We run parcel sorting centres for a national post and buy by open tender. We need a guided pneumatic cylinder, an air cylinder that moves a plate on guides, to push, lift, clamp and stop parcels on our conveyors.

1. Supply 4,000 a year, at no more than €180 each.
2. Stroke 50 mm. Working force 980 N each way at 0.5 MPa, with 30% of the theoretical force kept in reserve.
3. Filtered air at 0.1 to 1.0 MPa through 6 mm tube; proof pressure 1.5 MPa.
4. Move 25 kg at up to 500 mm/s, with speed set by hand each way, and stop it at both ends without metal striking metal.
5. Fully out, the plate carries 245 N sideways at its face, or 12 N m about the line of stroke. Under that side load, reversed, its face moves no more than 0.3 mm in all.
6. Our tools fix with four M10 screws on 130 x 50 mm and two 5 mm pins 80 mm apart.
7. Our frames hold the body from above (four M8 screws, 80 mm across, 52 mm along), from behind (four M10, 142 x 58 mm), or on M10 hexagon bolts in two rails 110 mm apart. M10 screws from below are also wanted, on a pattern you propose.
8. Some machines supply air from the side, through R 1/4 fittings 48 mm apart.
9. Our slide-in position switches are 6.2 mm wide and need 5 mT.
10. In any position, fittings included: 210 mm long, 185 mm wide, 125 mm high. Mass up to 5.5 kg.
11. Indoors, 5 to 50 °C, with paper dust. Five million double strokes between seal changes, which our fitters do with hand tools.

**Design reasoning**

## What the conveyor asks of it

Three loads shape the design.

- **Thrust.** 980 N at 70% of theoretical force and 0.5 MPa needs 980 / 0.7 / 0.5 = 2,800 mm² on the weaker side of the piston.
- **Side load.** 245 N at the plate's face, fully out, puts 123 N on each of two guides. The 12 N m torque puts less on them at the chosen pitch: 12,000 / 124 = 97 N.
- **End knock.** The slide is about 2.7 kg. With 25 kg on it at 0.5 m/s it brings 27.7 x 0.5² / 2 = 3.5 J, and the air is still pushing.

## Choosing the bore

With a 20 mm piston rod:

| Bore | Working force inward | Result |
|---|---|---|
| 50 mm | 577 N | too weak |
| 63 mm | 981 N | enough, with nothing over |
| 80 mm | 1,649 N | with the same walls, about 129 mm high: too tall |

I take 63 mm. Outward it gives 0.7 x 0.5 x 3,117 = 1,091 N.

## Guides beside the bore, in one body

A standard 63 mm profile cylinder with a separate guide unit is about 258 mm long when out, before any plate is added. Machining the bore into the guide body instead gives 178 mm from plate face to body rear.

Guides above and below the bore would stand the 162 mm dimension upright, 196 mm high with the speed controllers. Side by side, the body is 78 mm high.

The M8 holes at 80 mm across settle the guide pitch. Between bore and guide seat the front holes have 4.2 mm of metal on one side and 2.7 mm on the other. That puts the guides 62 mm from the centre.

## Holding the plate to 0.3 mm

Ball bushings would have almost no play, but they cost more and can dent when parcels hit the plate. Oil-filled bronze bushes suit the price and the knocks, so their length must control the tilt.

Play is 0.06 mm, and the plate's face is 85 mm ahead of the first bush.

| Bush length | Face movement from play, both ways |
|---|---|
| 40 mm | 2 x (0.03 + 0.06 x 85 / 40) = 0.32 mm |
| 60 mm | 2 x (0.03 + 0.06 x 85 / 60) = 0.23 mm |

Each guide gets three 20 mm bushes end to end. Rod bending adds about 0.02 mm. The front bush carries 123 x 135 / 40 = 415 N, or 0.8 MPa.

The rods are 25 mm. Bending stress is only 123 x 85 / 1,512 = 7 MPa, so strength doesn't set this size. It gives the M12 end joint a broad seat and leaves a reserve for parcels striking the plate.

The guide rods' spigots fit closely in the plate and set their pitch. The piston rod's end has 0.4 mm of play there, so it finds its own line.

## Stopping 25 kg at every stroke

Air cushions would lengthen the body and add two more adjustments. A urethane bumper at each end is simpler. It has a stiffness of 8.4 kN/mm and gives 1.36 mm: 0.5 x 8,400 x 1.36² = 7.8 J, against 3.5 J plus 3,117 N x 1.36 mm. Metal would meet at 2.0 mm.

The peak is 8.4 x 1.36 = 11.4 kN, well above any pressure load, so it sizes the end closures. The floor behind the bumper is 8.5 mm in the bored collar and 6 mm in the solid head cover.

## Closing the bore without screws

Screwed end flanges would need screws and tapped holes at both ends. Each closure is held by a 65 x 2.5 mm retaining ring instead, which fitters can remove with pliers. The groove face is π/4 x (68² - 65²) = 313 mm², or 277 mm² without the ring's 42° gap, so the knock loads it to 41 MPa.

Each bore end steps from 65 to 64 to 63 mm by 20° cones. The O-rings therefore pass the ring groove unsqueezed, and the piston seal passes both groove and air feed.

## Air, switches and mounting faces

Each top port feeds its chamber through a slanted 4 mm drilling. The rear side port lies over the piston's travel, so a long drilling joins it to the rear top port. A pressed and staked 5 mm ball closes that drilling against π/4 x 4.97² x 1.5 = 29 N.

Two bought elbow controllers meter the exhaust and swivel to suit the 6 mm tubes. There are no cables. A ring magnet on the piston works switches in four extruded grooves.

T-slots 110 mm apart take the rail bolts. The M10 threads underneath are on 72 x 80 mm, which leaves 5.1 mm to the T-slots.

## What each piece is made of

At 4,000 a year an extrusion die pays. It forms the slots and switch grooves that would otherwise be milled from a 3.4 kg block.

| Piece | Material | Process |
|---|---|---|
| Body | aluminium 6063-T6 | extruded, machined, honed, hard anodised |
| End plate | mild steel S235 | flat bar, milled, nickel plated |
| Guide rods, piston rod | steel C45 | turned, ground, hard chromed |
| Guide bolts | bolt steel 23MnB4 | cold headed, thread rolled |
| Piston, collar, head cover | aluminium 6061-T6 | turned |
| Guide and rod bushes | sintered bronze | sintered, sized, oil filled |
| Piston and rod seals | nitrile | moulded |
| Bumpers | TPU | injection moulded |
| Wear ring, felt holders | acetal | injection moulded |
| O-rings, retaining rings, magnet, centre bolt, plugs, ball, felts, label, controllers | various | bought |

An aluminium plate would save about 0.8 kg but bend three times as far. The mass limit allows steel, and flat bar is cheap.

## Building it, and changing its seals

1. Press in the guide bushes, snap in the felt holders, then press in the ball and stake it.
2. Fit the head cover and its ring from the rear.
3. Insert the piston on its rod from the front, then the collar and its ring.
4. Bolt the guide rods to the plate, slide them in, and tighten the centre bolt with the slide drawn in.
5. Fit the plugs and controllers.

To change seals, a fitter props up any raised load, lets the air out of both chambers, removes the tool and the centre bolt, draws off the plate with its guide rods, and takes out the front ring. Collar and piston then come out forwards, and the head cover rearwards once its own ring is out.

## Check against the brief

| Need | Verdict |
|---|---|
| 4,000 a year, €180 | Not costed; this must be done before release. The extrusion, plain bushes, flat-bar plate and retaining rings serve it. |
| 50 mm stroke, 980 N | Met: 50.5 mm between bumpers; 981 N in, 1,091 N out |
| 0.1 to 1.0 MPa, proof 1.5 MPa | To be tested. The closure's load at proof, 4.8 kN, is below the knock. At 0.1 MPa the 280 N inward must still beat friction. |
| 25 kg at 500 mm/s | Speed missed: the fitted controllers pass air for an estimated 320 mm/s out and 360 in. The bumpers are sized for 500. Controllers that pass at least 500 / 320 = 1.6 times the air must replace these; whether the 4 mm drillings and 6 mm tubes keep up has to be tested, and a larger pair may stand taller. |
| No metal contact | 1.36 of 2.0 mm by calculation; to be tested hot and cold |
| 245 N, 12 N m, 0.3 mm | About 0.25 mm under the side load, by calculation with new bushes at nominal play. The margin is thin, and missed at the top of the bushes' H7 bore: 0.081 x (1 + 2 x 85 / 60) + 0.02 = 0.33 mm. Rods and bushes must be paired to at most 0.07 mm play, less an allowance for wear; load, torque and movement are to be tested. |
| Tool, frame and side-air faces | Patterns met: tool 130 x 50, pins 80; frames 80 x 52, 142 x 58 and 110; side ports 48 mm. A frame behind the body also needs two clearance holes, as the guide rods stand 29 mm out of the rear when drawn in; the buyer must be asked whether it can have them |
| Switches, 5 mT | Grooves fit; field estimated at 6.3 mT, to be tested |
| 210 x 185 x 125 mm | Met with the present controllers: 190 x 164 x 112 mm with the elbows at their worst; to be checked again with the faster pair. Missed if the controllers are moved to the side ports: 196 mm wide. Machines with side air need fittings that stand no more than 185 - 162 = 23 mm off the body, with the speed controllers in the tubes close by. |
| 5.5 kg | Met: 4.9 kg |
| Dust, five million double strokes | To be tested; the rod has a wiper lip and the guides have oiled felts in front, but the guides are open at the rear. The outward knock pulls 11.4 - 3.1 = 8.3 kN on the piston's thread, all that its 20 N m clamps (20 / 0.2 / 12): a tighter joint and its fatigue life must be worked out. |
| 5 to 50 °C | Not shown. At 50 °C the body's guide pitch outgrows the steel plate's by 124 x 30 x 11 / 1,000,000 = 0.04 mm, of 0.06 mm play; pitch tolerances must be worked out to fit the rest. |
| Seal change with hand tools | Met; worn guide bushes need a press |

The trade-offs I accept, and the hazards still open:

- The lower rear M10 threads run 2.1 mm from the T-slots. One upper thread is 1.4 mm from the rear port.
- The retaining-ring grooves come within 1.1 mm of the switch grooves.
- The plate closes to 11.5 mm from the body at full thrust, so the machine must guard that gap. The buyer has yet to confirm the guard, and the instructions sent with each cylinder must call for it.
- Nothing locks the slide if air is lost. Where it lifts, the port that bears the load needs a pilot-operated check valve; its fit within the size limits has to be worked out, and its trapped air must be let out before a seal change.

The model below has none of these changes yet. The faster controllers, the guides' play and pitch, the piston's joint and the costing hold up its release; the check valve holds up only the machines that lift, and the low side fittings only those with side air.

design.py (build123d, millimetres) builds the pieces and their assembly, and ends with product, the parts list, where each made piece names the folder of its shop programs. Its other words: bodies: what moves as one, the first standing still; joins: how the copies of a body hold; joints: a tree, each at 0 in the pose drawn; after: joints that move first; holds_by: the pair that keeps a setting, or hand, or load; flexible: thin and springy; stops: copies that meet at the end of a range; order: each copy with the way it comes from, and how far; show: about six seconds of the product at work; stands: false if it is held, hung or bolted down; mounted: what a wall, door or bench holds; set: formed after fitting; carries: the load of its use; yearly: how many are made in a year; spec: the ratings, loads, sizes and flows of such a product; drives: what moves each axis; tools: tool points with their payload. Part 1 of 2:

FILE: design.py
"""Compact guided pneumatic cylinder: 63 bore, 50 stroke, slide bearings, two speed controllers.

The rods run along x, from the body's front face toward the rear. The slide stands extended.
"""
from math import cos, pi, radians, sin, sqrt, tan

from build123d import *


BORE, STROKE = 63, 50
TRAVEL = STROKE + 0.5  # from bumper to bumper, so that the stroke holds 0 to +1.5
EDGE = 0.5  # lead-in at bore mouths and broken edges
DRILL_POINT = 140
LEAD_ANGLE = 20  # of each cone that leads a seal in (ISO 3601-2)

# Body: one extruded section
BODY_L, BODY_W, BODY_H = 100, 162, 78
AXIS_Z = BODY_H / 2
GUIDE_PITCH = 124
CORNER_R = 0.5
FLANK = 1.5  # run of a recess's flank
RECESS_DEPTH = 5
PORT_LAND_Y = -49.5
RIB_Y = 17.5  # outer edge of the switch rail
TOP_LAND_Y = 31
STEP_Y = 48.5
TROUGH_DEPTH, TROUGH_FLOOR_Y, TROUGH_EDGE_Y = 12, (51, 62), 66
MIDDLE_W, MIDDLE_FLOOR_W, MIDDLE_DEPTH = 16, 14, 3.3
SWITCH_Y, SWITCH_MOUTH, SWITCH_W, SWITCH_DEPTH, SWITCH_LIP = 12.5, 5.2, 6.5, 5.3, 0.8  # for slide-in switches 6.2 wide (D-Y59, D-Z73), whose set screw jacks their shoulders against the lips
CHANNEL_Z, CHANNEL_DEPTH, GUIDE_BOSS_R = 16, 5, 20
UNDER_RECESS_Y = 26  # outer edge of the underside's recesses
T_SLOT_Y, T_NECK_W, T_NECK_H, T_W, T_H, T_DEPTH = 55, 11, 7, 17.8, 10, 18.5  # for M10 hexagon bolts

# Body: bores
HONED_D = BORE + 0.05  # Ra 0.2; anodising takes 0.025 of it, and leaves H9 and Ra 0.4
MOUTH_D, MOUTH_LEAD = 65, 0.3  # a closure's O-ring, 64.8 as fitted, passes mouth and ring groove unsqueezed
SEAT_D, SEAT_DEPTH = 64, 16.5  # the O-ring seals and the feed opens here; the piston seal, 63.9 as fitted, passes unsqueezed
LIP, RING_T = 4, 2.5
SEAT_FLOAT = 0.2  # a closure is pushed in so much further, against the seat's lead-in, while its ring goes in
RING_GROOVE_D, RING_GROOVE_W = 68, 2.65  # DIN 472, 65 x 2.5
GUIDE_BORE, HOLDER_SINK = 30, 2.5  # H7, kept free of anodising
HOLDER_ID, HOLDER_OD = 25.6, 29.9
HOLDER_L, HOLDER_WALL, HOLDER_DRAFT, HOLDER_ROOT_R = 4.5, 1, 1, 0.4
BEAD_D, BEAD_Z, BEAD_LAND, BEAD_GROOVE_D, BEAD_GROOVE_W = 30.7, 2.9, 0.5, 31, 1.9
FELT_ID, FELT_OD = 23.8, 28
BUSH_SINK = HOLDER_SINK + HOLDER_L
GUIDE_BUSH_L, GUIDE_BUSHES = 20, 3  # oil-filled bushes, end to end in each seat, each as long as its wall can be pressed
GUIDE_SEAT_DEPTH = BUSH_SINK + GUIDE_BUSHES * GUIDE_BUSH_L
GUIDE_CLEAR_D = 27  # as extruded, behind the bushes

# Body: mounting
M10, M10_PITCH, M10_DRILL = 10, 1.5, 8.6
MOUNT_X, MOUNT_PITCH_X, MOUNT_PITCH_Y = 24, 52, 80
MOUNT_CBORE_D, MOUNT_CBORE_DEPTH = 14, 9  # for ISO 4762 M8
UNDER_PITCH_X, UNDER_PITCH_Y, UNDER_THREAD_L, UNDER_DRILL_L = 80, 72, 20, 23  # blind M10 from below, amid the land between T-slot and recess
REAR_PITCH_Y, REAR_PITCH_Z, REAR_THREAD_L, REAR_DRILL_L = 142, 58, 22, 25  # M10
DOWEL_D, DOWEL_DEPTH, DOWEL_PITCH, DOWEL_SLOT_L = 5, 8, 80, 6  # H7, for ISO 2338 pins

# Body: air
PORT_D, PORT_PITCH, PORT_DRILL, PORT_THREAD_L = 13.157, 1.337, 11.4, 10.5  # Rp 1/4 (ISO 7-1) for R 1/4 fittings, Rc 1/4
PORT_MOUTH_D = 14.5
TOP_PORT_X, TOP_PORT_Y, TOP_PORT_DEPTH = (16.5, 86.5), -58, 15
SIDE_PORT_X, SIDE_PORT_Z, SIDE_PORT_DEPTH = (16.5, 64.5), 67, 13
PASSAGE_D = 4
FEED_INSET, FEED_Y, FEED_ANGLE, FEED_L = 14, -61.5, 38, 54  # slanted from each top port into its seat
BALL_D, BALL_SEAT_D, BALL_SEAT_DEPTH, BALL_SINK = 5, 4.97, 5, 3  # shuts the rear drilling against 29 N at proof pressure
STAKE_D, STAKE_DEPTH, STAKE_LIP_D, STAKE_LIP_DEPTH = 7, 0.4, 4.2, 1.6  # a flat punch closes the seat's mouth over the ball

# End plate
PLATE_W, PLATE_H, PLATE_T, PLATE_REACH = 158, 70, 16, 78
TOOL_PITCH_Y, TOOL_PITCH_Z = 130, 50  # M10
GUIDE_CBORE_D, GUIDE_CBORE_DEPTH, GUIDE_HOLE_D = 23.5, 6.5, 13.5
CENTRE_CBORE_D, CENTRE_CBORE_DEPTH, CENTRE_HOLE_D = 27, 9, 11
GUIDE_PILOT_D, GUIDE_PILOT_DEPTH = 24, 3  # H7, kept free of plating; these seats set the guide rods' pitch
ROD_PILOT_D, ROD_PILOT_DEPTH = 19.4, 2  # lets the piston rod find its own line

# Rods and bolts
GUIDE_D, ROD_D = 25, 20
RUNNING_PLAY = 0.12  # as ground: chrome takes 0.03 of it, and a bush closes by 0.03 as it is pressed in
GUIDE_L = 143.5
GUIDE_PILOT_PLAY = 0.015  # g6, kept free of chrome
HOLD_AF, HOLD_DEPTH, HOLD_DRILL_L = 10, 8, 11  # a key (ISO 2936) in the free end holds a guide rod against its bolt
M12, M12_PITCH, M12_DRILL = 12, 1.75, 10.2
ROD_THREAD_L, ROD_DRILL_L, BOLT_L = 23, 28, 25
ROD_CHAMFER, ROD_LEAD = 0.5, 2
ROD_END_D, FLATS_AF, FLATS_L = 19, 17, 11  # flats for a spanner 7.3 thick behind the plate, on an end that passes inside the rod seal's lips
SPIGOT_D, SPIGOT_L, SPIGOT_PLAY, SPIGOT_SEAT_L, SHOULDER_CHAMFER = 14, 3, 0.03, 6.2, 0.3
FINE_PITCH, FINE_DRILL, RELIEF_D, RELIEF_W = 1.25, 10.8, 10, 3  # M12 x 1.25 into the piston
PISTON_GASKET_ID, PISTON_GASKET_CORD = 9.8, 2.4  # JIS P10A in the thread's relief keeps the chambers apart
GUIDE_HEAD_D, GUIDE_HEAD_H, GUIDE_SOCKET_AF, GUIDE_SOCKET_DEPTH = 22, 6, 8, 4.5
GUIDE_BOLT_PLAIN_L, GUIDE_BOLT_POINT = 3, 1
CENTRE_HEAD_AF, CENTRE_HEAD_H, CENTRE_HEAD_TURN = 16, 6.4, 10  # ISO 4017 M10

# Piston with its seal, wear ring and magnet
PISTON_D, PISTON_L, HUB_D, HUB_L = 62.2, 13, 24, 2.5
SEAL_GROOVE_Z, SEAL_GROOVE_W, SEAL_GROOVE_D = 1.5, 3, 55
WEAR_GROOVE_Z, WEAR_GROOVE_W, WEAR_GROOVE_D = 5.8, 5, 59.7
MAGNET_GROOVE_W, MAGNET_GROOVE_D = 4, 47
SPANNER_HOLE_D, SPANNER_HOLE_DEPTH, SPANNER_PITCH = 4, 5, 30
WEAR_T, WEAR_W, WEAR_GAP = 1.5, 4.8, 1.5
MAGNET_OD, MAGNET_W, MAGNET_GAP = 59.4, 3.8, 1  # magnetised axially, Br 0.24 T; it works reed and solid-state switches through the wall
SEAL_ID, SEAL_OD, SEAL_W, SEAL_WAIST = 54.7, 63.6, 2.7, 2.2  # as moulded; fitted, it is squeezed 10% and has 0.3 of side play

# Collar, and the head cover
FLANGE_D, FLANGE_T = SEAT_D - 0.1, 5.5
STOP_D, STOP_CHAMFER, FLANGE_CHAMFER = 64.6, 0.2, 0.3  # the flange's rim, caught between the retaining ring and the seat's lead-in
BOSS_D, BOSS_H, BOSS_CHAMFER, BOSS_ROOT_R, WIPER_D = 35, 5.5, 1, 2, 21.5
COLLAR_L, COVER_L, NOSE_D = 16, 8, 60  # each floor takes its bumper's knock at every stroke; a nose leaves a ring of room for the feed's air
GASKET_ID, GASKET_CORD = 60, 2
GASKET_Z, GASKET_GROOVE_W, GASKET_GROOVE_D = 2, 2.5, 60.8
ROD_SEAL_Z, ROD_SEAL_GROOVE_W, ROD_SEAL_GROOVE_D, ROD_CLEAR_D = 1.5, 5, 28, 20.6
ROD_BUSH_SEAT_D, ROD_BUSH_L, BUSH_PRESS = 24, 6.5, 0.05  # H7
BUSH_CHAMFER, BUSH_FLAT = 0.3, 0.15  # the flat spares the punch a feather edge
BUMPER_SEAT_D, BUMPER_SEAT_DEPTH, BUMPER_LEAD, BUMPER_GROOVE_D, BUMPER_GROOVE_W = 55, 2, 0.3, 56.4, 1.1
BUMPER_OD, BUMPER_ID, BUMPER_T, BUMPER_DRAFT = 54.8, 34, 4.5, 1  # 90 Shore A, 8.4 kN/mm; it stands 2.5 proud, and gives 1.35 under 3.5 J at 1 MPa
BUMPER_BEAD_D, BUMPER_BEAD_H, BUMPER_BEAD_LAND = 56.2, 0.9, 0.4
AIR_GROOVES, AIR_GROOVE_W, AIR_GROOVE_DEPTH, AIR_GROOVE_DRAFT = 4, 3, 0.8, 15
RING_BACK_W, RING_TIP_W, RING_LUG_D, RING_HOLE_D, RING_LUG_R, RING_LUG_ANGLE = 5.8, 3.2, 8, 3, 29.5, 21

# Fittings
PLUG_L, PLUG_SINK, PLUG_AF, PLUG_SOCKET_DEPTH, PIPE_CHAMFER = 7.5, 0.7, 6, 4.5, 0.8
LABEL_X, LABEL_Y, LABEL_L, LABEL_W, LABEL_T = 49, -64.5, 17, 27, 0.1

# Speed controller, R 1/4 to 6 mm tube; heights from the body's top
STEM_IN, STEM_THREAD_TOP, STEM_D, HEX_AF, HEX_Z, HEX_TOP = 7, 2.7, 14, 17, 17.5, 21.3
ELBOW_D, ELBOW_SKIRT_D, ELBOW_Z, ELBOW_STEP_Z = 18.5, 18.1, 4.3, 8.7
SOCKET_Z, SOCKET_D, SOCKET_NECK_D, SOCKET_FROM, SOCKET_TO, SOCKET_REACH = 11.6, 13, 10.6, 11.3, 22, 24.6
TUBE_D, RELEASE_FLANGE_D, RELEASE_FLANGE_T = 6.1, 12.4, 1.5  # for 6 mm tube (ISO 14743)
SWIVEL_PLAY = 0.1
NUT_D, NUT_H, NUT_CUP_D, NUT_CUP_DEPTH, NUT_KNURLS, NUT_KNURL_DEPTH = 14.8, 3.8, 11.6, 2.2, 40, 0.35
KNOB_D, KNOB_H, KNOB_TOP, KNOB_RIBS, KNOB_FLUTE_D = 10, 3.8, 34.4, 16, 0.9
KNOB_DISH_D, KNOB_PIP_D, KNOB_DISH_DEPTH = 6.4, 2, 0.3
KNOB_SQUARE_L = 2.8
NEEDLE_D, NEEDLE_PITCH, NEEDLE_TURNS = 5, 0.5, 10
STEM_TURN, ELBOW_TURN = (-8, -12), (-5, -131)
SWIVEL_RING_Z, SWIVEL_RING_ID, SWIVEL_RING_CORD, SWIVEL_GROOVE_D, SWIVEL_GROOVE_W = (6, 16), 11.3, 1.5, 11.6, 2
WAIST_D, WAIST_Z, CROSS_HOLE_D, CROSS_HOLE_Z = 11.5, (8, 14), 3, 9.5
CHECK_BORE, CHECK_TOP, NEEDLE_BORE, NEEDLE_STOP_Z = 9, 4.5, 6, 18.3
NEEDLE_LAND_L, NEEDLE_RING_ID, NEEDLE_RING_CORD, NEEDLE_GROOVE_D = 2.4, 4.1, 1, 4.35
NEEDLE_SHANK_D, NEEDLE_TIP_D, NEEDLE_TIP_Z, NEEDLE_TAPER_L = 3.4, 2.2, 3, 4.5
THROTTLE_D, THROTTLE_OD, THROTTLE_TOP = 3.2, 5, 1.75
THROTTLE_HEAD_D, THROTTLE_HEAD_T, THROTTLE_FOOT_T, THROTTLE_WINDOWS, THROTTLE_WINDOW_D = 6.4, 1, 1.5, 4, 3.6
CASSETTE_D, CASSETTE_FROM, TUBE_SEAL_L, GRIP_T, RELEASE_D = 10, 12.5, 2.5, 0.3, 7.9
GRIP_CLAWS, GRIP_SLIT_L, GRIP_SLIT_W, BARB_L, BARB_H = 8, 2.2, 0.5, 2, 0.4

# Places along x, extended
PLATE_FACE_X = -PLATE_REACH
PLATE_BACK_X = PLATE_FACE_X + PLATE_T
COLLAR_X = LIP + RING_T - BOSS_H
COVER_X = BODY_L - LIP - RING_T
PISTON_X = COLLAR_X + COLLAR_L - BUMPER_SEAT_DEPTH + BUMPER_T
ROD_X = PLATE_BACK_X - ROD_PILOT_DEPTH
ROD_SHOULDER_Z = PISTON_X - HUB_L - ROD_X
ROD_L = ROD_SHOULDER_Z + PISTON_L + 2 * HUB_L

GUIDE_YS = (-GUIDE_PITCH / 2, GUIDE_PITCH / 2)
FEED_XS = (FEED_INSET, BODY_L - FEED_INSET)
MOUNT_HOLES = [(MOUNT_X + k * MOUNT_PITCH_X, side * MOUNT_PITCH_Y / 2) for k in (0, 1) for side in (-1, 1)]
REAR_HOLES = [(side * REAR_PITCH_Y / 2, AXIS_Z + up * REAR_PITCH_Z / 2) for side in (-1, 1) for up in (-1, 1)]
TOOL_HOLES = [(side * TOOL_PITCH_Y / 2, up * TOOL_PITCH_Z / 2) for side in (-1, 1) for up in (-1, 1)]
UNDER_DOWEL_X = MOUNT_X + MOUNT_PITCH_X / 2
UNDER_HOLES = [(UNDER_DOWEL_X + end * UNDER_PITCH_X / 2, side * UNDER_PITCH_Y / 2) for end in (-1, 1) for side in (-1, 1)]
LINK_L = BODY_W / 2 + TOP_PORT_Y + PASSAGE_D / 2
REAR_LINK_L = BODY_L - SIDE_PORT_X[1] + PASSAGE_D / 2
RING_GROOVE_END = LIP + RING_GROOVE_W
LEAD_DROP = ROD_LEAD * tan(radians(LEAD_ANGLE))


def half_section(points):
    """The closed outline (radius, z) of a round piece."""
    with BuildSketch(Plane.XZ) as section:
        with BuildLine():
            Polyline(*points, close=True)
        make_face()
    return section.sketch


def band(inner_d, outer_d, z, width):
    """The section of a plain ring or groove."""
    return half_section([(inner_d / 2, z), (outer_d / 2, z), (outer_d / 2, z + width), (inner_d / 2, z + width)])


def point_length(d):
    return d / 2 / tan(radians(DRILL_POINT / 2))


def lead_length(wide_d, narrow_d):
    """The length of a lead-in between two diameters."""
    return (wide_d - narrow_d) / 2 / tan(radians(LEAD_ANGLE))


def drilling(drill_d, depth, thread_d=None, thread_l=0, mouth_d=None):
    """The room of a drilled hole that goes down from z = 0, with its thread and countersink."""
    top_d = thread_d or drill_d
    mouth = [(mouth_d / 2, 0), (top_d / 2, (top_d - mouth_d) / 2)] if mouth_d else [(top_d / 2, 0)]
    thread = [(thread_d / 2, -thread_l), (drill_d / 2, -thread_l)] if thread_d else []
    with BuildPart() as room:
        revolve(half_section([(0, 0), *mouth, *thread, (drill_d / 2, -depth), (0, -depth - point_length(drill_d))]), Axis.Z)
    return room.part


def dowel_pair():
    """The room of a locating hole (at -x) and a locating slot (at +x) that go down from z = 0."""
    with BuildPart() as slot:
        with BuildSketch():
            with Locations((DOWEL_PITCH / 2, 0)):
                SlotOverall(DOWEL_SLOT_L, DOWEL_D)
        extrude(amount=-DOWEL_DEPTH)
        with Locations((-DOWEL_PITCH / 2, 0)):
            add(drilling(DOWEL_D, DOWEL_DEPTH, mouth_d=DOWEL_D + EDGE))
    return slot.part


def body_section():
    """The extruded outline, across the rods: (y, z)."""
    side, top = BODY_W / 2, BODY_H
    floor, trough = top - RECESS_DEPTH, top - TROUGH_DEPTH
    undercut = (SWITCH_W - SWITCH_MOUTH) / 2
    switch_half = [(SWITCH_MOUTH / 2, top), (SWITCH_MOUTH / 2, top - SWITCH_LIP), (SWITCH_W / 2, top - SWITCH_LIP - undercut), (SWITCH_W / 2, top - SWITCH_DEPTH)]
    switch = [(SWITCH_Y - y, z) for y, z in switch_half] + [(SWITCH_Y + y, z) for y, z in reversed(switch_half)]
    rail_half = [(MIDDLE_FLOOR_W / 2, top - MIDDLE_DEPTH), (MIDDLE_W / 2, top), *switch]
    rail = [(-y, z) for y, z in reversed(rail_half)] + rail_half
    upper = [(-side, top), (PORT_LAND_Y, top), (PORT_LAND_Y + FLANK, floor), (-RIB_Y - FLANK, floor), (-RIB_Y, top), *rail,
             (TOP_LAND_Y, top), (TOP_LAND_Y + FLANK, floor), (STEP_Y, floor), (TROUGH_FLOOR_Y[0], trough), (TROUGH_FLOOR_Y[1], trough),
             (TROUGH_EDGE_Y, top), (side, top)]
    t_half = [(T_NECK_W / 2, 0), (T_NECK_W / 2, T_NECK_H), (T_W / 2, T_NECK_H), (T_W / 2, T_NECK_H + T_H), (T_NECK_W / 2, T_NECK_H + T_H), (T_NECK_W / 2 - FLANK, T_DEPTH)]
    t_slot = [(T_SLOT_Y + y, z) for y, z in t_half] + [(T_SLOT_Y - y, z) for y, z in reversed(t_half)]
    lower_half = [(side, 0), *t_slot, (UNDER_RECESS_Y, 0), (UNDER_RECESS_Y - FLANK, RECESS_DEPTH), (RIB_Y + FLANK, RECESS_DEPTH), (RIB_Y, 0),
                  *[(y, top - z) for y, z in reversed(rail_half)]]
    lower = lower_half + [(-y, z) for y, z in reversed(lower_half)]
    # A channel in each side; its one flank follows the guide bore's boss
    root = side - CHANNEL_DEPTH
    boss_z = lambda y: AXIS_Z - sqrt(GUIDE_BOSS_R ** 2 - (y - GUIDE_PITCH / 2) ** 2)
    near = [(-side, CHANNEL_Z), (-root, CHANNEL_Z + FLANK), (-root, boss_z(root)), (-side, boss_z(side))]
    far = [(-y, top - z) for y, z in near]
    with BuildSketch(Plane.YZ) as section:
        with BuildLine():
            Polyline(near[3], *upper, *far[:3])
            RadiusArc(far[2], far[3], GUIDE_BOSS_R)
            Polyline(far[3], *lower, *near[:3])
            RadiusArc(near[2], near[3], GUIDE_BOSS_R)
        make_face()
        fillet(section.vertices(), CORNER_R)
    return section.sketch


def body_blank():
    """The body as it leaves the machines, with the ball's seat still open."""
    top_face = Plane.XY.offset(BODY_H)
    under_face = Plane((0, 0, 0), x_dir=(0, 1, 0), z_dir=(0, 0, -1))
    port_side = Plane.XZ.offset(BODY_W / 2)
    rear_face = Plane.YZ.offset(BODY_L)
    # Each end steps down twice: mouth, ring groove, lead-in for the O-ring, seat, lead-in for the piston seal
    seat = [(MOUTH_D / 2 + MOUTH_LEAD, 0), (MOUTH_D / 2, lead_length(MOUTH_D + 2 * MOUTH_LEAD, MOUTH_D)), (MOUTH_D / 2, LIP),
            (RING_GROOVE_D / 2, LIP), (RING_GROOVE_D / 2, RING_GROOVE_END), (MOUTH_D / 2, RING_GROOVE_END), (SEAT_D / 2, RING_GROOVE_END + lead_length(MOUTH_D, SEAT_D)),
            (SEAT_D / 2, SEAT_DEPTH), (HONED_D / 2, SEAT_DEPTH + lead_length(SEAT_D, HONED_D))]
    with BuildPart() as pressure_bore:
        revolve(half_section([(0, 0), *seat, *[(r, BODY_L - z) for r, z in reversed(seat)], (0, BODY_L)]), Axis.Z)
    with BuildPart() as guide_bore:
        revolve(half_section([(0, 0), (GUIDE_BORE / 2 + EDGE, 0), (GUIDE_BORE / 2, EDGE), (GUIDE_BORE / 2, GUIDE_SEAT_DEPTH), (GUIDE_CLEAR_D / 2, GUIDE_SEAT_DEPTH),
                              (GUIDE_CLEAR_D / 2, BODY_L - EDGE), (GUIDE_CLEAR_D / 2 + EDGE, BODY_L), (0, BODY_L)]), Axis.Z)
        revolve(band(GUIDE_CLEAR_D, BEAD_GROOVE_D, BUSH_SINK - BEAD_GROOVE_W, BEAD_GROOVE_W), Axis.Z)
    with BuildPart() as body:
        extrude(body_section(), BODY_L, dir=(1, 0, 0))
        with Locations(Plane.YZ):
            with Locations((0, AXIS_Z)):
                add(pressure_bore.part, mode=Mode.SUBTRACT)
            with Locations(*[(y, AXIS_Z) for y in GUIDE_YS]):
                add(guide_bore.part, mode=Mode.SUBTRACT)
        # Mounting: through from the top, tapped from below and in the rear face
        with Locations(top_face), Locations(*MOUNT_HOLES):
            CounterBoreHole(M10_DRILL / 2, MOUNT_CBORE_D / 2, MOUNT_CBORE_DEPTH)
        with Locations(under_face):
            with Locations(*[(y, x) for x, y in MOUNT_HOLES]):
                add(drilling(M10_DRILL, BODY_H / 2, mouth_d=M10_DRILL + 2 * EDGE), mode=Mode.SUBTRACT)
            with Locations(*[(y, x) for x, y in UNDER_HOLES]):
                add(drilling(M10_DRILL, UNDER_DRILL_L, M10, UNDER_THREAD_L, M10 + EDGE), mode=Mode.SUBTRACT)
            with Locations((0, UNDER_DOWEL_X)):
                add(dowel_pair(), mode=Mode.SUBTRACT)
        with Locations(rear_face):
            with Locations(*REAR_HOLES):
                add(drilling(M10_DRILL, REAR_DRILL_L, M10, REAR_THREAD_L, M10 + EDGE), mode=Mode.SUBTRACT)
            with Locations((0, AXIS_Z)):
                add(dowel_pair(), mode=Mode.SUBTRACT)
            with Locations((TOP_PORT_Y, SIDE_PORT_Z)):
                add(drilling(PASSAGE_D, REAR_LINK_L), mode=Mode.SUBTRACT)
                add(drilling(BALL_SEAT_D, BALL_SEAT_DEPTH, mouth_d=BALL_D + EDGE), mode=Mode.SUBTRACT)
        # Each chamber has a top port and a side port
        with Locations(top_face):
            with Locations(*[(x, TOP_PORT_Y) for x in TOP_PORT_X]):
                add(drilling(PORT_DRILL, TOP_PORT_DEPTH, PORT_D, PORT_THREAD_L, PORT_MOUTH_D), mode=Mode.SUBTRACT)
            with Locations(*[(x, FEED_Y) for x in FEED_XS]):
                add(drilling(PASSAGE_D, FEED_L), rotation=(FEED_ANGLE, 0, 0), mode=Mode.SUBTRACT)
        with Locations(port_side), Locations(*[(x, SIDE_PORT_Z) for x in SIDE_PORT_X]):
            add(drilling(PORT_DRILL, SIDE_PORT_DEPTH, PORT_D, PORT_THREAD_L, PORT_MOUTH_D), mode=Mode.SUBTRACT)
            add(drilling(PASSAGE_D, LINK_L), mode=Mode.SUBTRACT)
    return body.part


def make_body():
    """Staked over the passage ball."""
    seat_r, lip_r = BALL_SEAT_D / 2, STAKE_LIP_D / 2
    with BuildPart() as lip:
        revolve(half_section([(lip_r, 0), (STAKE_D / 2, 0), (STAKE_D / 2, -BALL_SINK), (seat_r, -BALL_SINK), (seat_r, lip_r - seat_r - STAKE_LIP_DEPTH),
                              (lip_r, -STAKE_LIP_DEPTH)]), Axis.Z)
    blank = body_blank()
    with BuildPart() as body:
        add(blank)
        with Locations(Plane.YZ.offset(BODY_L)), Locations((TOP_PORT_Y, SIDE_PORT_Z)):
            add(lip.part)
            Hole(STAKE_D / 2, STAKE_DEPTH)
    return body.part


def make_end_plate():
    """The back lies on z = 0 and the tool face on top; x runs across the guide rods."""
    guides = [(y, 0) for y in GUIDE_YS]
    with BuildPart() as plate:
        with BuildSketch() as outline:
            Rectangle(PLATE_W, PLATE_H)
            chamfer(outline.vertices(), EDGE)
        extrude(amount=PLATE_T)
        with Locations(Plane.XY.offset(PLATE_T)):
            with Locations(*guides):
                CounterBoreHole(GUIDE_HOLE_D / 2, GUIDE_CBORE_D / 2, GUIDE_CBORE_DEPTH)
            CounterBoreHole(CENTRE_HOLE_D / 2, CENTRE_CBORE_D / 2, CENTRE_CBORE_DEPTH)
        with BuildSketch():
            with Locations(*guides):
                Circle(GUIDE_PILOT_D / 2)
        extrude(amount=GUIDE_PILOT_DEPTH, mode=Mode.SUBTRACT)
        with BuildSketch():
            Circle(ROD_PILOT_D / 2)
        extrude(amount=ROD_PILOT_DEPTH, mode=Mode.SUBTRACT)
        with Locations(*TOOL_HOLES):
            Hole(M10 / 2)
        faces = plate.faces().sort_by(Axis.Z)
        chamfer(faces[0].edges() + faces[-1].edges(), EDGE)
        with Locations((0, 0, PLATE_T)):
            add(dowel_pair(), rotation=(0, 0, 180), mode=Mode.SUBTRACT)
    return plate.part


def make_guide_rod():
    """The spigot's end lies on z = 0 and bears on the floor of its seat in the plate."""
    r, spigot_r = (GUIDE_D - RUNNING_PLAY) / 2, (GUIDE_PILOT_D - GUIDE_PILOT_PLAY) / 2
    with BuildPart() as rod:
        revolve(half_section([(0, 0), (spigot_r - ROD_CHAMFER, 0), (spigot_r, ROD_CHAMFER), (spigot_r, GUIDE_PILOT_DEPTH), (r, GUIDE_PILOT_DEPTH + ROD_CHAMFER),
                              (r, GUIDE_L - ROD_LEAD), (r - LEAD_DROP, GUIDE_L), (0, GUIDE_L)]), Axis.Z)
        add(drilling(M12_DRILL, ROD_DRILL_L, M12, ROD_THREAD_L, M12 + EDGE), rotation=(180, 0, 0), mode=Mode.SUBTRACT)
        with Locations((0, 0, GUIDE_L)):
            add(drilling(M12_DRILL, HOLD_DRILL_L, mouth_d=M12 + EDGE), mode=Mode.SUBTRACT)
        with BuildSketch(Plane.XY.offset(GUIDE_L)):
            RegularPolygon(HOLD_AF / 2, 6, major_radius=False)
        extrude(amount=-HOLD_DEPTH, mode=Mode.SUBTRACT)
    return rod.part


def make_piston_rod():
    """The plate's end lies on z = 0; the far end is piloted and screwed into the piston."""
    r, end_r, spigot_r = (ROD_D - RUNNING_PLAY) / 2, ROD_END_D / 2, (SPIGOT_D - SPIGOT_PLAY) / 2
    spigot_end, thread_chamfer = ROD_SHOULDER_Z + SPIGOT_L, (M12 - RELIEF_D) / 2
    with BuildPart() as rod:
        revolve(half_section([(0, 0), (end_r - ROD_CHAMFER, 0), (end_r, ROD_CHAMFER), (end_r, FLATS_L), (r, FLATS_L + ROD_LEAD),
                              (r, ROD_SHOULDER_Z - SHOULDER_CHAMFER), (r - SHOULDER_CHAMFER, ROD_SHOULDER_Z), (spigot_r, ROD_SHOULDER_Z),
                              (spigot_r, spigot_end - SHOULDER_CHAMFER), (spigot_r - SHOULDER_CHAMFER, spigot_end), (M12 / 2, spigot_end),
                              (M12 / 2, ROD_L - thread_chamfer), (RELIEF_D / 2, ROD_L), (0, ROD_L)]), Axis.Z)
        revolve(band(RELIEF_D, M12, spigot_end, RELIEF_W), Axis.Z, mode=Mode.SUBTRACT)
        add(drilling(M10_DRILL, ROD_DRILL_L, M10, ROD_THREAD_L, M10 + EDGE), rotation=(180, 0, 0), mode=Mode.SUBTRACT)
        with BuildSketch():
            Rectangle(2 * ROD_D, 2 * ROD_D)
            Rectangle(2 * ROD_D, FLATS_AF, mode=Mode.SUBTRACT)
        extrude(amount=FLATS_L, mode=Mode.SUBTRACT)
    return rod.part


GUIDE_BOLT_OUTLINE = [(0, -BOLT_L), (M12 / 2 - GUIDE_BOLT_POINT, -BOLT_L), (M12 / 2, GUIDE_BOLT_POINT - BOLT_L), (M12 / 2, -EDGE), (M12 / 2 + EDGE, 0), (GUIDE_HEAD_D / 2 - EDGE, 0), (GUIDE_HEAD_D / 2, EDGE),
                      (GUIDE_HEAD_D / 2, GUIDE_HEAD_H - EDGE), (GUIDE_HEAD_D / 2 - EDGE, GUIDE_HEAD_H), (0, GUIDE_HEAD_H)]


def make_guide_bolt():
    """M12 with a wide, low head that bears on z = 0."""
    with BuildPart() as bolt:
        revolve(half_section(GUIDE_BOLT_OUTLINE), Axis.Z)
        with BuildSketch(Plane.XY.offset(GUIDE_HEAD_H)):
            RegularPolygon(GUIDE_SOCKET_AF / 2, 6, major_radius=False)
        extrude(amount=-GUIDE_SOCKET_DEPTH, mode=Mode.SUBTRACT)
    return bolt.part


def make_piston():
    """The front face lies on z = 0, with a hub to each side."""
    r, hub, rear = PISTON_D / 2, HUB_D / 2, PISTON_L + HUB_L
    pilot_end = SPIGOT_SEAT_L - HUB_L
    with BuildPart() as piston:
        revolve(half_section([(SPIGOT_D / 2 + EDGE, -HUB_L), (hub - EDGE, -HUB_L), (hub, EDGE - HUB_L), (hub, 0), (r - EDGE, 0), (r, EDGE),
                              (r, PISTON_L - EDGE), (r - EDGE, PISTON_L), (hub, PISTON_L), (hub, rear - EDGE), (hub - EDGE, rear), (M12 / 2, rear),
                              (M12 / 2, pilot_end), (SPIGOT_D / 2, pilot_end), (SPIGOT_D / 2, EDGE - HUB_L)]), Axis.Z)
        revolve(band(SEAL_GROOVE_D, BORE, SEAL_GROOVE_Z, SEAL_GROOVE_W), Axis.Z, mode=Mode.SUBTRACT)
        revolve(band(WEAR_GROOVE_D, BORE, WEAR_GROOVE_Z, WEAR_GROOVE_W), Axis.Z, mode=Mode.SUBTRACT)
        revolve(band(MAGNET_GROOVE_D, BORE, WEAR_GROOVE_Z + (WEAR_GROOVE_W - MAGNET_GROOVE_W) / 2, MAGNET_GROOVE_W), Axis.Z, mode=Mode.SUBTRACT)
        with Locations((0, 0, PISTON_L)), PolarLocations(SPANNER_PITCH / 2, 2):
            add(drilling(SPANNER_HOLE_D, SPANNER_HOLE_DEPTH), mode=Mode.SUBTRACT)
    return piston.part


def flange_rim(z, nose_z):
    """The outside that collar and head cover share, from the retaining ring's side at z to the nose's face."""
    stop, r, nose = STOP_D / 2, FLANGE_D / 2, NOSE_D / 2
    cone_z = z + RING_GROOVE_W - RING_T - SEAT_FLOAT
    return [(stop - STOP_CHAMFER, z), (stop, z + STOP_CHAMFER), (stop, cone_z + lead_length(MOUTH_D, STOP_D)), (r, cone_z + lead_length(MOUTH_D, FLANGE_D)),
            (r, z + FLANGE_T - FLANGE_CHAMFER), (r - FLANGE_CHAMFER, z + FLANGE_T), (nose, z + FLANGE_T), (nose, nose_z - EDGE), (nose - EDGE, nose_z)]


def bumper_seat(z):
    """The recess that takes a bumper, in a face at z."""
    r = BUMPER_SEAT_D / 2
    return [(r + BUMPER_LEAD, z), (r, z - BUMPER_LEAD), (r, z - BUMPER_SEAT_DEPTH)]


def bumper_groove(z):
    """The undercut at that recess's floor, for the bumper's bead."""
    return band(BUMPER_ID, BUMPER_GROOVE_D, z - BUMPER_SEAT_DEPTH, BUMPER_GROOVE_W)


def make_collar():
    """The boss's face lies on z = 0."""
    floor, bush_r = COLLAR_L - BUMPER_SEAT_DEPTH, ROD_BUSH_SEAT_D / 2
    with BuildPart() as collar:
        revolve(half_section([(WIPER_D / 2 + EDGE, 0), (BOSS_D / 2 - BOSS_CHAMFER, 0), (BOSS_D / 2, BOSS_CHAMFER), (BOSS_D / 2, BOSS_H),
                              *flange_rim(BOSS_H, COLLAR_L), *bumper_seat(COLLAR_L),
                              (bush_r + EDGE, floor), (bush_r, floor - EDGE), (bush_r, floor - ROD_BUSH_L), (ROD_CLEAR_D / 2, floor - ROD_BUSH_L),
                              (ROD_CLEAR_D / 2, ROD_SEAL_Z), (WIPER_D / 2, ROD_SEAL_Z), (WIPER_D / 2, EDGE)]), Axis.Z)
        flange_edges = collar.edges().filter_by(GeomType.CIRCLE).filter_by_position(Axis.Z, BOSS_H, BOSS_H)
        fillet(flange_edges.sort_by(SortBy.RADIUS)[0], BOSS_ROOT_R)
        revolve(band(GASKET_GROOVE_D, SEAT_D, BOSS_H + GASKET_Z, GASKET_GROOVE_W), Axis.Z, mode=Mode.SUBTRACT)
        revolve(band(ROD_D, ROD_SEAL_GROOVE_D, ROD_SEAL_Z, ROD_SEAL_GROOVE_W), Axis.Z, mode=Mode.SUBTRACT)
        revolve(bumper_groove(COLLAR_L), Axis.Z, mode=Mode.SUBTRACT)
    return collar.part


def make_head_cover():
    """The outer face lies on z = 0."""
    with BuildPart() as cover:
        revolve(half_section([(0, 0), *flange_rim(0, COVER_L), *bumper_seat(COVER_L), (0, COVER_L - BUMPER_SEAT_DEPTH)]), Axis.Z)
        revolve(band(GASKET_GROOVE_D, SEAT_D, GASKET_Z, GASKET_GROOVE_W), Axis.Z, mode=Mode.SUBTRACT)
        revolve(bumper_groove(COVER_L), Axis.Z, mode=Mode.SUBTRACT)
    return cover.part


def bush(bore_d, seat_d, length):
    """A sintered, oil-filled bush with an H7 bore, pressed into its seat."""
    inner, outer, step = bore_d / 2, (seat_d + BUSH_PRESS) / 2, BUSH_FLAT + BUSH_CHAMFER
    end = [(inner, BUSH_CHAMFER), (inner + BUSH_FLAT, BUSH_CHAMFER), (inner + step, 0), (outer - step, 0), (outer - BUSH_FLAT, BUSH_CHAMFER), (outer, BUSH_CHAMFER)]
    with BuildPart() as sleeve:
        revolve(half_section(end + [(r, length - z) for r, z in reversed(end)]), Axis.Z)
    return sleeve.part


def make_guide_bush():
    return bush(GUIDE_D, GUIDE_BORE, GUIDE_BUSH_L)


def make_rod_bush():
    return bush(ROD_D, ROD_BUSH_SEAT_D, ROD_BUSH_L)


def make_felt_holder():
    """A cup whose bead snaps into the body as it meets the guide bush; its face lies on z = 0."""
    r, lean = HOLDER_OD / 2, (HOLDER_L - HOLDER_WALL) * tan(radians(HOLDER_DRAFT))
    with BuildPart() as holder:
        revolve(half_section([(HOLDER_ID / 2, 0), (r, 0), (r, BEAD_Z), (BEAD_D / 2, BEAD_Z), (BEAD_D / 2, BEAD_Z + BEAD_LAND), (r, HOLDER_L),
                              (FELT_OD / 2 + lean, HOLDER_L), (FELT_OD / 2, HOLDER_WALL), (HOLDER_ID / 2, HOLDER_WALL)]), Axis.Z)
        floor_edges = holder.edges().filter_by(GeomType.CIRCLE).group_by(Axis.Z)[1]
        fillet(floor_edges.sort_by(SortBy.RADIUS)[-1], HOLDER_ROOT_R)
    return holder.part


def make_oil_felt():
    """It wipes the guide rod and keeps it oiled."""
    with BuildPart() as felt:
        revolve(band(FELT_ID, FELT_OD, 0, HOLDER_L - HOLDER_WALL), Axis.Z)
    return felt.part


def make_piston_seal():
    """Two round lobes and a waist: it seals both ways and rides on the grease."""
    lobe = SEAL_W / 2
    with BuildPart() as seal:
        with BuildSketch(Plane.XZ):
            with Locations((SEAL_ID / 2 + lobe, 0), (SEAL_OD / 2 - lobe, 0)):
                Circle(lobe)
            with Locations(((SEAL_ID + SEAL_OD) / 4, 0)):
                Rectangle((SEAL_OD - SEAL_ID) / 2 - SEAL_W, SEAL_WAIST)
        revolve(axis=Axis.Z)
    return seal.part


# A cup with a wiper lip at its heel, as moulded: (height over the rod, z)
ROD_SEAL_SECTION = [(-0.2, 0), (3.9, 0), (3.9, 2.2), (4.4, 4.2), (4.4, 4.7), (3.5, 4.7), (2.5, 2.5), (1.6, 2.5), (0.5, 4.7), (-0.4, 4.7), (-0.4, 4.2), (0.3, 2.2), (0.3, 1.3), (-0.2, 0.6)]


def make_rod_seal():
    with BuildPart() as seal:
        revolve(half_section([(ROD_D / 2 + h, z) for h, z in ROD_SEAL_SECTION]), Axis.Z)
    return seal.part


def split_ring(inner_d, outer_d, width, gap):
    """Open toward -x, so that it springs over the piston's lands."""
    with BuildPart() as ring:
        with BuildSketch():
            Circle(outer_d / 2)
            Circle(inner_d / 2, mode=Mode.SUBTRACT)
            with Locations((-BORE / 2, 0)):
                Rectangle(BORE / 2, gap, mode=Mode.SUBTRACT)
        extrude(amount=width)
    return ring.part


def make_wear_ring():
    return split_ring(WEAR_GROOVE_D, WEAR_GROOVE_D + 2 * WEAR_T, WEAR_W, WEAR_GAP)


def make_bumper():
    """Its back lies on z = 0, with a bead that snaps into the seat; grooves in the striking face let the air reach the whole piston."""
    lean = BUMPER_T * tan(radians(BUMPER_DRAFT))
    with BuildPart() as bumper:
        revolve(half_section([(BUMPER_ID / 2, 0), (BUMPER_OD / 2, 0), (BUMPER_BEAD_D / 2, BUMPER_BEAD_H - BUMPER_BEAD_LAND), (BUMPER_BEAD_D / 2, BUMPER_BEAD_H),
                              (BUMPER_OD / 2, BUMPER_BEAD_H), (BUMPER_OD / 2 - lean, BUMPER_T), (BUMPER_ID / 2 + lean, BUMPER_T)]), Axis.Z)
        with BuildSketch(Plane.XY.offset(BUMPER_T)):
            with PolarLocations(BUMPER_SEAT_D / 2, AIR_GROOVES, start_angle=180 / AIR_GROOVES):
                Rectangle(BUMPER_SEAT_D / 2, AIR_GROOVE_W)
        extrude(amount=-AIR_GROOVE_DEPTH, taper=AIR_GROOVE_DRAFT, mode=Mode.SUBTRACT)
    return bumper.part


def make_magnet():
    return split_ring(MAGNET_GROOVE_D, MAGNET_OD, MAGNET_W, MAGNET_GAP)


def o_ring(inner_d, cord):
    with BuildPart() as ring:
        Torus((inner_d + cord) / 2, cord / 2)
    return ring.part


def make_cover_gasket():
    return o_ring(GASKET_ID, GASKET_CORD)


def make_piston_gasket():
    return o_ring(PISTON_GASKET_ID, PISTON_GASKET_CORD)


def make_retaining_ring():
    """DIN 472, as it sits in its groove; the gap lies toward +x."""
    outer = RING_GROOVE_D / 2
    lugs = [(RING_LUG_R * cos(radians(RING_LUG_ANGLE)), side * RING_LUG_R * sin(radians(RING_LUG_ANGLE))) for side in (-1, 1)]
    with BuildPart() as ring:
        with BuildSketch():
            Circle(outer)
            with Locations(((RING_BACK_W - RING_TIP_W) / 2, 0)):
                Circle(outer - (RING_BACK_W + RING_TIP_W) / 2, mode=Mode.SUBTRACT)
            Polygon((0, 0), *[(2 * x, 2 * y) for x, y in lugs], align=None, mode=Mode.SUBTRACT)
            with Locations(*lugs):
                Circle(RING_LUG_D / 2)
                Circle(RING_HOLE_D / 2, mode=Mode.SUBTRACT)
        extrude(amount=RING_T)
    return ring.part


def make_centre_bolt():
    corner = CENTRE_HEAD_AF / 2 / cos(radians(30))
    with BuildPart() as bolt:
        with BuildSketch():
            RegularPolygon(corner, 6)
        extrude(amount=CENTRE_HEAD_H)
        revolve(half_section([(CENTRE_HEAD_AF / 2 - EDGE, CENTRE_HEAD_H), (corner + EDGE, CENTRE_HEAD_H), (corner + EDGE, CENTRE_HEAD_H - 1.3)]), Axis.Z, mode=Mode.SUBTRACT)
        revolve(half_section([(0, 0), (M10 / 2, 0), (M10 / 2, 0.6 - BOLT_L), (M10 / 2 - 0.6, -BOLT_L), (0, -BOLT_L)]), Axis.Z)
    return bolt.part


def make_port_plug():
    with BuildPart() as plug:
        Cylinder(PORT_D / 2, PLUG_L, align=(Align.CENTER, Align.CENTER, Align.MAX))
        chamfer(plug.edges().filter_by(GeomType.CIRCLE), PIPE_CHAMFER)
        with BuildSketch():
            RegularPolygon(PLUG_AF / 2, 6, major_radius=False)
        extrude(amount=-PLUG_SOCKET_DEPTH, mode=Mode.SUBTRACT)
    return plug.part


def make_passage_ball():
    with BuildPart() as ball:
        Sphere(BALL_D / 2)
    return ball.part


def make_label():
    with BuildPart() as label:
        with BuildSketch():
            RectangleRounded(LABEL_L, LABEL_W, EDGE)
        extrude(amount=LABEL_T)
    return label.part


def make_controller_stem():
    """Air passes from the elbow through the cross holes, and down past the needle or the check seal."""
    with BuildPart() as stem:
        with BuildSketch(Plane.XY.offset(HEX_Z)):
            RegularPolygon(HEX_AF / 2, 6, major_radius=False)
        extrude(amount=HEX_TOP - HEX_Z)
        revolve(half_section([(0, HEX_Z), (ELBOW_D / 2, HEX_Z), (ELBOW_D / 2, HEX_TOP - EDGE), (ELBOW_D / 2 - 1, HEX_TOP), (0, HEX_TOP)]), Axis.Z, mode=Mode.INTERSECT)
        revolve(half_section([(0, -STEM_IN), (PORT_D / 2 - PIPE_CHAMFER, -STEM_IN), (PORT_D / 2, PIPE_CHAMFER - STEM_IN), (PORT_D / 2, STEM_THREAD_TOP), (STEM_D / 2 + EDGE, ELBOW_Z - EDGE),
                              (STEM_D / 2 + EDGE, ELBOW_Z), (STEM_D / 2, ELBOW_Z), (STEM_D / 2, HEX_Z), (0, HEX_Z)]), Axis.Z)
        for z in SWIVEL_RING_Z:
            revolve(band(SWIVEL_GROOVE_D, STEM_D, z - SWIVEL_GROOVE_W / 2, SWIVEL_GROOVE_W), Axis.Z, mode=Mode.SUBTRACT)
        revolve(band(WAIST_D, STEM_D, WAIST_Z[0], WAIST_Z[1] - WAIST_Z[0]), Axis.Z, mode=Mode.SUBTRACT)
        revolve(half_section([(0, -STEM_IN), (CHECK_BORE / 2, -STEM_IN), (CHECK_BORE / 2, CHECK_TOP), (NEEDLE_BORE / 2, CHECK_TOP + 1), (NEEDLE_BORE / 2, NEEDLE_STOP_Z),
                              (NEEDLE_D / 2, NEEDLE_STOP_Z), (NEEDLE_D / 2, HEX_TOP), (0, HEX_TOP)]), Axis.Z, mode=Mode.SUBTRACT)
        with Locations((0, 0, CROSS_HOLE_Z)), PolarLocations(0, 2, angular_range=180):
            Cylinder(CROSS_HOLE_D / 2, STEM_D + 1, rotation=(0, 90, 0), mode=Mode.SUBTRACT)
    return stem.part


def make_throttle_sleeve():
    """The needle's seat; windows in its foot let air by to the check seal."""
    with BuildPart() as sleeve:
        revolve(band(THROTTLE_D, THROTTLE_OD, -STEM_IN, STEM_IN + THROTTLE_TOP), Axis.Z)
        revolve(band(THROTTLE_D, THROTTLE_HEAD_D, THROTTLE_TOP - THROTTLE_HEAD_T, THROTTLE_HEAD_T), Axis.Z)
        with BuildSketch(Plane.XY.offset(-STEM_IN)):
            Circle(CHECK_BORE / 2)
            Circle(THROTTLE_D / 2, mode=Mode.SUBTRACT)
            with PolarLocations(CHECK_BORE / 2, THROTTLE_WINDOWS):
                Circle(THROTTLE_WINDOW_D / 2, mode=Mode.SUBTRACT)
        extrude(amount=THROTTLE_FOOT_T)
    return sleeve.part


def make_check_seal():
    """Its lip opens toward the cylinder: air goes in freely and is throttled on its way out."""
    hub, wall, top = THROTTLE_OD / 2, CHECK_BORE / 2, THROTTLE_TOP - THROTTLE_HEAD_T
    with BuildPart() as seal:
        revolve(half_section([(hub - 0.1, top), (hub + 1, top), (wall + 0.1, top - 3.5), (wall + 0.1, top - 4.2), (wall - 0.4, top - 4.2), (hub + 0.8, top - 1.8),
                              (hub + 0.8, THROTTLE_FOOT_T - STEM_IN), (hub - 0.1, THROTTLE_FOOT_T - STEM_IN)]), Axis.Z)
    return seal.part


def make_needle():
    """Fully open: its land bears on the stem, so that it can't come out."""
    land_z = NEEDLE_STOP_Z - NEEDLE_LAND_L
    with BuildPart() as needle:
        revolve(half_section([(0, NEEDLE_TIP_Z), (NEEDLE_TIP_D / 2, NEEDLE_TIP_Z), (NEEDLE_SHANK_D / 2, NEEDLE_TIP_Z + NEEDLE_TAPER_L), (NEEDLE_SHANK_D / 2, land_z),
                              ((NEEDLE_BORE - SWIVEL_PLAY) / 2, land_z), ((NEEDLE_BORE - SWIVEL_PLAY) / 2, NEEDLE_STOP_Z), (NEEDLE_D / 2, NEEDLE_STOP_Z),
                              (NEEDLE_D / 2, KNOB_TOP - KNOB_H), (0, KNOB_TOP - KNOB_H)]), Axis.Z)
        revolve(band(NEEDLE_GROOVE_D, NEEDLE_BORE, land_z + EDGE, NEEDLE_LAND_L - 2 * EDGE), Axis.Z, mode=Mode.SUBTRACT)
        with BuildSketch(Plane.XY.offset(KNOB_TOP - KNOB_H)):
            RegularPolygon(NEEDLE_SHANK_D / 2, 4, major_radius=False)
        extrude(amount=KNOB_SQUARE_L)
    return needle.part

def make_needle_knob():
    with BuildPart() as knob:
        with Locations((0, 0, KNOB_TOP)):
            Cylinder(KNOB_D / 2, KNOB_H, align=(Align.CENTER, Align.CENTER, Align.MAX))
        chamfer(knob.edges().filter_by(GeomType.CIRCLE), EDGE)
        with BuildSketch(Plane.XY.offset(KNOB_TOP)):
            with PolarLocations(KNOB_D / 2, KNOB_RIBS):
                Circle(KNOB_FLUTE_D / 2)
        extrude(amount=-KNOB_H, mode=Mode.SUBTRACT)
        with BuildSketch(Plane.XY.offset(KNOB_TOP)):
            Circle(KNOB_DISH_D / 2)
            Circle(KNOB_PIP_D / 2, mode=Mode.SUBTRACT)
        extrude(amount=-KNOB_DISH_DEPTH, mode=Mode.SUBTRACT)
        with BuildSketch(Plane.XY.offset(KNOB_TOP - KNOB_H)):
            RegularPolygon(NEEDLE_SHANK_D / 2, 4, major_radius=False)
        extrude(amount=KNOB_SQUARE_L, mode=Mode.SUBTRACT)
    return knob.part


def make_lock_nut():
    """Cupped and knurled; it jams the needle against the stem."""
    top = HEX_TOP + NUT_H
    with BuildPart() as nut:
        revolve(half_section([(NEEDLE_D / 2, HEX_TOP), (NUT_D / 2, HEX_TOP), (NUT_D / 2, top - EDGE), (NUT_D / 2 - EDGE, top), (NUT_CUP_D / 2, top),
                              (NUT_CUP_D / 2 - EDGE, top - NUT_CUP_DEPTH), (NEEDLE_D / 2, top - NUT_CUP_DEPTH)]), Axis.Z)
        with BuildSketch(Plane.XY.offset(HEX_TOP)):
            with PolarLocations(NUT_D / 2, NUT_KNURLS):
                RegularPolygon(NUT_KNURL_DEPTH, 4)
        extrude(amount=NUT_H, mode=Mode.SUBTRACT)
    return nut.part


def make_controller_elbow():
    """It swivels about z; the tube socket points along +x."""
    with BuildPart() as socket:
        revolve(half_section([(0, 0), (SOCKET_NECK_D / 2, 0), (SOCKET_NECK_D / 2, SOCKET_FROM - EDGE), (SOCKET_D / 2, SOCKET_FROM + EDGE), (SOCKET_D / 2, SOCKET_TO), (0, SOCKET_TO)]), Axis.Z)
    with BuildPart() as way:
        revolve(half_section([(0, 0), (PASSAGE_D / 2, 0), (PASSAGE_D / 2, ELBOW_D / 2 - EDGE), (TUBE_D / 2, ELBOW_D / 2 - EDGE), (TUBE_D / 2, CASSETTE_FROM),
                              (CASSETTE_D / 2, CASSETTE_FROM), (CASSETTE_D / 2, SOCKET_TO), (0, SOCKET_TO)]), Axis.Z)
    with BuildPart() as elbow:
        revolve(half_section([(0, ELBOW_Z), (ELBOW_SKIRT_D / 2 - EDGE, ELBOW_Z), (ELBOW_SKIRT_D / 2, ELBOW_Z + EDGE), (ELBOW_SKIRT_D / 2, ELBOW_STEP_Z),
                              (ELBOW_D / 2, ELBOW_STEP_Z), (ELBOW_D / 2, HEX_Z - SWIVEL_PLAY), (0, HEX_Z - SWIVEL_PLAY)]), Axis.Z)
        with Locations(Plane.YZ), Locations((0, SOCKET_Z)):
            add(socket.part)
            add(way.part, mode=Mode.SUBTRACT)
        Hole((STEM_D + SWIVEL_PLAY) / 2)
    return elbow.part


def make_swivel_o_ring():
    return o_ring(SWIVEL_RING_ID, SWIVEL_RING_CORD)


def make_needle_o_ring():
    return o_ring(NEEDLE_RING_ID, NEEDLE_RING_CORD)


def make_tube_seal():
    """This and the next three lie along z, measured from the needle's axis."""
    end = CASSETTE_FROM + TUBE_SEAL_L
    with BuildPart() as seal:
        revolve(half_section([(CASSETTE_D / 2 + 0.2, CASSETTE_FROM), (CASSETTE_D / 2 + 0.2, end), (TUBE_D / 2 + 1, end), (TUBE_D / 2 - 0.3, end - TUBE_SEAL_L / 2),
                              (TUBE_D / 2 + 1, CASSETTE_FROM)]), Axis.Z)
    return seal.part


def make_grip_washer():
    with BuildPart() as washer:
        with BuildSketch(Plane.XY.offset(CASSETTE_FROM + TUBE_SEAL_L)):
            Circle(CASSETTE_D / 2)
            Circle(TUBE_D / 2 - 0.2, mode=Mode.SUBTRACT)
            with PolarLocations(TUBE_D / 2, GRIP_CLAWS):
                Rectangle(GRIP_SLIT_L, GRIP_SLIT_W, mode=Mode.SUBTRACT)
        extrude(amount=GRIP_T)
    return washer.part


def make_locating_ring():
    start = CASSETTE_FROM + TUBE_SEAL_L + GRIP_T
    with BuildPart() as ring:
        revolve(band(RELEASE_D + SWIVEL_PLAY, CASSETTE_D, start, SOCKET_TO - start), Axis.Z)
        revolve(band(RELEASE_D, RELEASE_D + 2 * (BARB_H + SWIVEL_PLAY), start, BARB_L), Axis.Z, mode=Mode.SUBTRACT)
    return ring.part


def make_release_sleeve():
    start, back = CASSETTE_FROM + TUBE_SEAL_L + GRIP_T, SOCKET_REACH - RELEASE_FLANGE_T
    with BuildPart() as sleeve:
        revolve(half_section([(TUBE_D / 2, start), (RELEASE_D / 2 + BARB_H, start + BARB_L - EDGE), (RELEASE_D / 2 + BARB_H, start + BARB_L), (RELEASE_D / 2, start + BARB_L),
                              (RELEASE_D / 2, back), (RELEASE_FLANGE_D / 2, back), (RELEASE_FLANGE_D / 2, SOCKET_REACH - EDGE), (RELEASE_FLANGE_D / 2 - EDGE, SOCKET_REACH),
                              (TUBE_D / 2 + EDGE, SOCKET_REACH), (TUBE_D / 2, SOCKET_REACH - EDGE)]), Axis.Z)
    return sleeve.part


def rearward(x, y=0):
    """On a rod's axis, with the piece's z toward the rear."""
    return Location((x, y, AXIS_Z), (0, 90, 0))


def forward(x, y=0):
    """On a rod's axis, with the piece's z toward the plate."""
    return Location((x, y, AXIS_Z), (0, -90, 0))


STEM_PLACES = [Location((x, TOP_PORT_Y, BODY_H), (0, 0, turn)) for x, turn in zip(TOP_PORT_X, STEM_TURN)]
ELBOW_PLACES = [Location((x, TOP_PORT_Y, BODY_H), (0, 0, turn)) for x, turn in zip(TOP_PORT_X, ELBOW_TURN)]
SOCKET_PLACES = [place * Location((0, 0, SOCKET_Z), (0, 90, 0)) for place in ELBOW_PLACES]

if __name__ == "__main__":
    guide_rod, guide_bolt, guide_bush = make_guide_rod(), make_guide_bolt(), make_guide_bush()
    holder, felt = make_felt_holder(), make_oil_felt()
    bumper, gasket, ring, plug = make_bumper(), make_cover_gasket(), make_retaining_ring(), make_port_plug()
    stem, throttle, check_seal, swivel_ring = make_controller_stem(), make_throttle_sleeve(), make_check_seal(), make_swivel_o_ring()
    needle, knob, needle_ring, lock_nut = make_needle(), make_needle_knob(), make_needle_o_ring(), make_lock_nut()
    elbow, tube_seal, grip, locator, release = make_controller_elbow(), make_tube_seal(), make_grip_washer(), make_locating_ring(), make_release_sleeve()
    gasket_z = GASKET_Z + GASKET_GROOVE_W / 2
    assembly = Compound(children=[
        Location((0, 0, 0)) * make_body(),  # Body-1
        *[rearward(GUIDE_SEAT_DEPTH - (k + 1) * GUIDE_BUSH_L, y) * guide_bush for k in range(GUIDE_BUSHES) for y in GUIDE_YS],  # Guide bush
        *[rearward(HOLDER_SINK, y) * holder for y in GUIDE_YS],  # Felt holder
        *[rearward(HOLDER_SINK + HOLDER_WALL, y) * felt for y in GUIDE_YS],  # Oil felt
        Location((BODY_L - BALL_SINK, TOP_PORT_Y, SIDE_PORT_Z)) * make_passage_ball(),  # Passage ball-1
        rearward(COLLAR_X) * make_collar(),  # Collar-1
        rearward(COLLAR_X + ROD_SEAL_Z) * make_rod_seal(),  # Rod seal-1
        rearward(COLLAR_X + COLLAR_L - BUMPER_SEAT_DEPTH - ROD_BUSH_L) * make_rod_bush(),  # Rod bush-1
        rearward(COLLAR_X + COLLAR_L - BUMPER_SEAT_DEPTH) * bumper,  # Bumper-1
        rearward(COLLAR_X + BOSS_H + gasket_z) * gasket,  # Cover gasket-1
        rearward(LIP) * ring,  # Retaining ring-1
        forward(COVER_X) * make_head_cover(),  # Head cover-1
        forward(COVER_X - COVER_L + BUMPER_SEAT_DEPTH) * bumper,  # Bumper-2
        forward(COVER_X - gasket_z) * gasket,  # Cover gasket-2
        rearward(COVER_X) * ring,  # Retaining ring-2
        rearward(PISTON_X) * make_piston(),  # Piston-1
        rearward(PISTON_X + SEAL_GROOVE_Z + SEAL_GROOVE_W / 2) * make_piston_seal(),  # Piston seal-1
        rearward(PISTON_X + WEAR_GROOVE_Z + (WEAR_GROOVE_W - MAGNET_W) / 2) * make_magnet(),  # Magnet-1
        rearward(PISTON_X + WEAR_GROOVE_Z + (WEAR_GROOVE_W - WEAR_W) / 2) * make_wear_ring(),  # Wear ring-1
        rearward(ROD_X) * make_piston_rod(),  # Piston rod-1
        rearward(PISTON_X - HUB_L + SPIGOT_L + RELIEF_W / 2) * make_piston_gasket(),  # Piston gasket-1
        Location(Plane((PLATE_BACK_X, 0, AXIS_Z), x_dir=(0, -1, 0), z_dir=(-1, 0, 0))) * make_end_plate(),  # End plate-1
        *[rearward(PLATE_BACK_X - GUIDE_PILOT_DEPTH, y) * guide_rod for y in GUIDE_YS],  # Guide rod
        *[forward(PLATE_FACE_X + GUIDE_CBORE_DEPTH, y) * guide_bolt for y in GUIDE_YS],  # Guide bolt
        forward(PLATE_FACE_X + CENTRE_CBORE_DEPTH) * Rot(0, 0, CENTRE_HEAD_TURN) * make_centre_bolt(),  # Centre bolt-1
        *[Location((x, PLUG_SINK - BODY_W / 2, SIDE_PORT_Z), (90, 0, 0)) * plug for x in SIDE_PORT_X],  # Port plug
        Location((LABEL_X, LABEL_Y, BODY_H)) * make_label(),  # Label-1
        *[place * stem for place in STEM_PLACES],  # Controller stem
        *[place * throttle for place in STEM_PLACES],  # Throttle sleeve
        *[place * check_seal for place in STEM_PLACES],  # Check seal
        *[place * Pos(0, 0, z) * swivel_ring for place in STEM_PLACES for z in SWIVEL_RING_Z],  # Swivel O-ring
        *[place * needle for place in STEM_PLACES],  # Needle
        *[place * knob for place in STEM_PLACES],  # Needle knob
        *[place * Pos(0, 0, NEEDLE_STOP_Z - NEEDLE_LAND_L / 2) * needle_ring for place in STEM_PLACES],  # Needle O-ring
        *[place * lock_nut for place in STEM_PLACES],  # Lock nut
        *[place * elbow for place in ELBOW_PLACES],  # Controller elbow
        *[place * tube_seal for place in SOCKET_PLACES],  # Tube seal
        *[place * grip for place in SOCKET_PLACES],  # Grip washer
        *[place * locator for place in SOCKET_PLACES],  # Locating ring
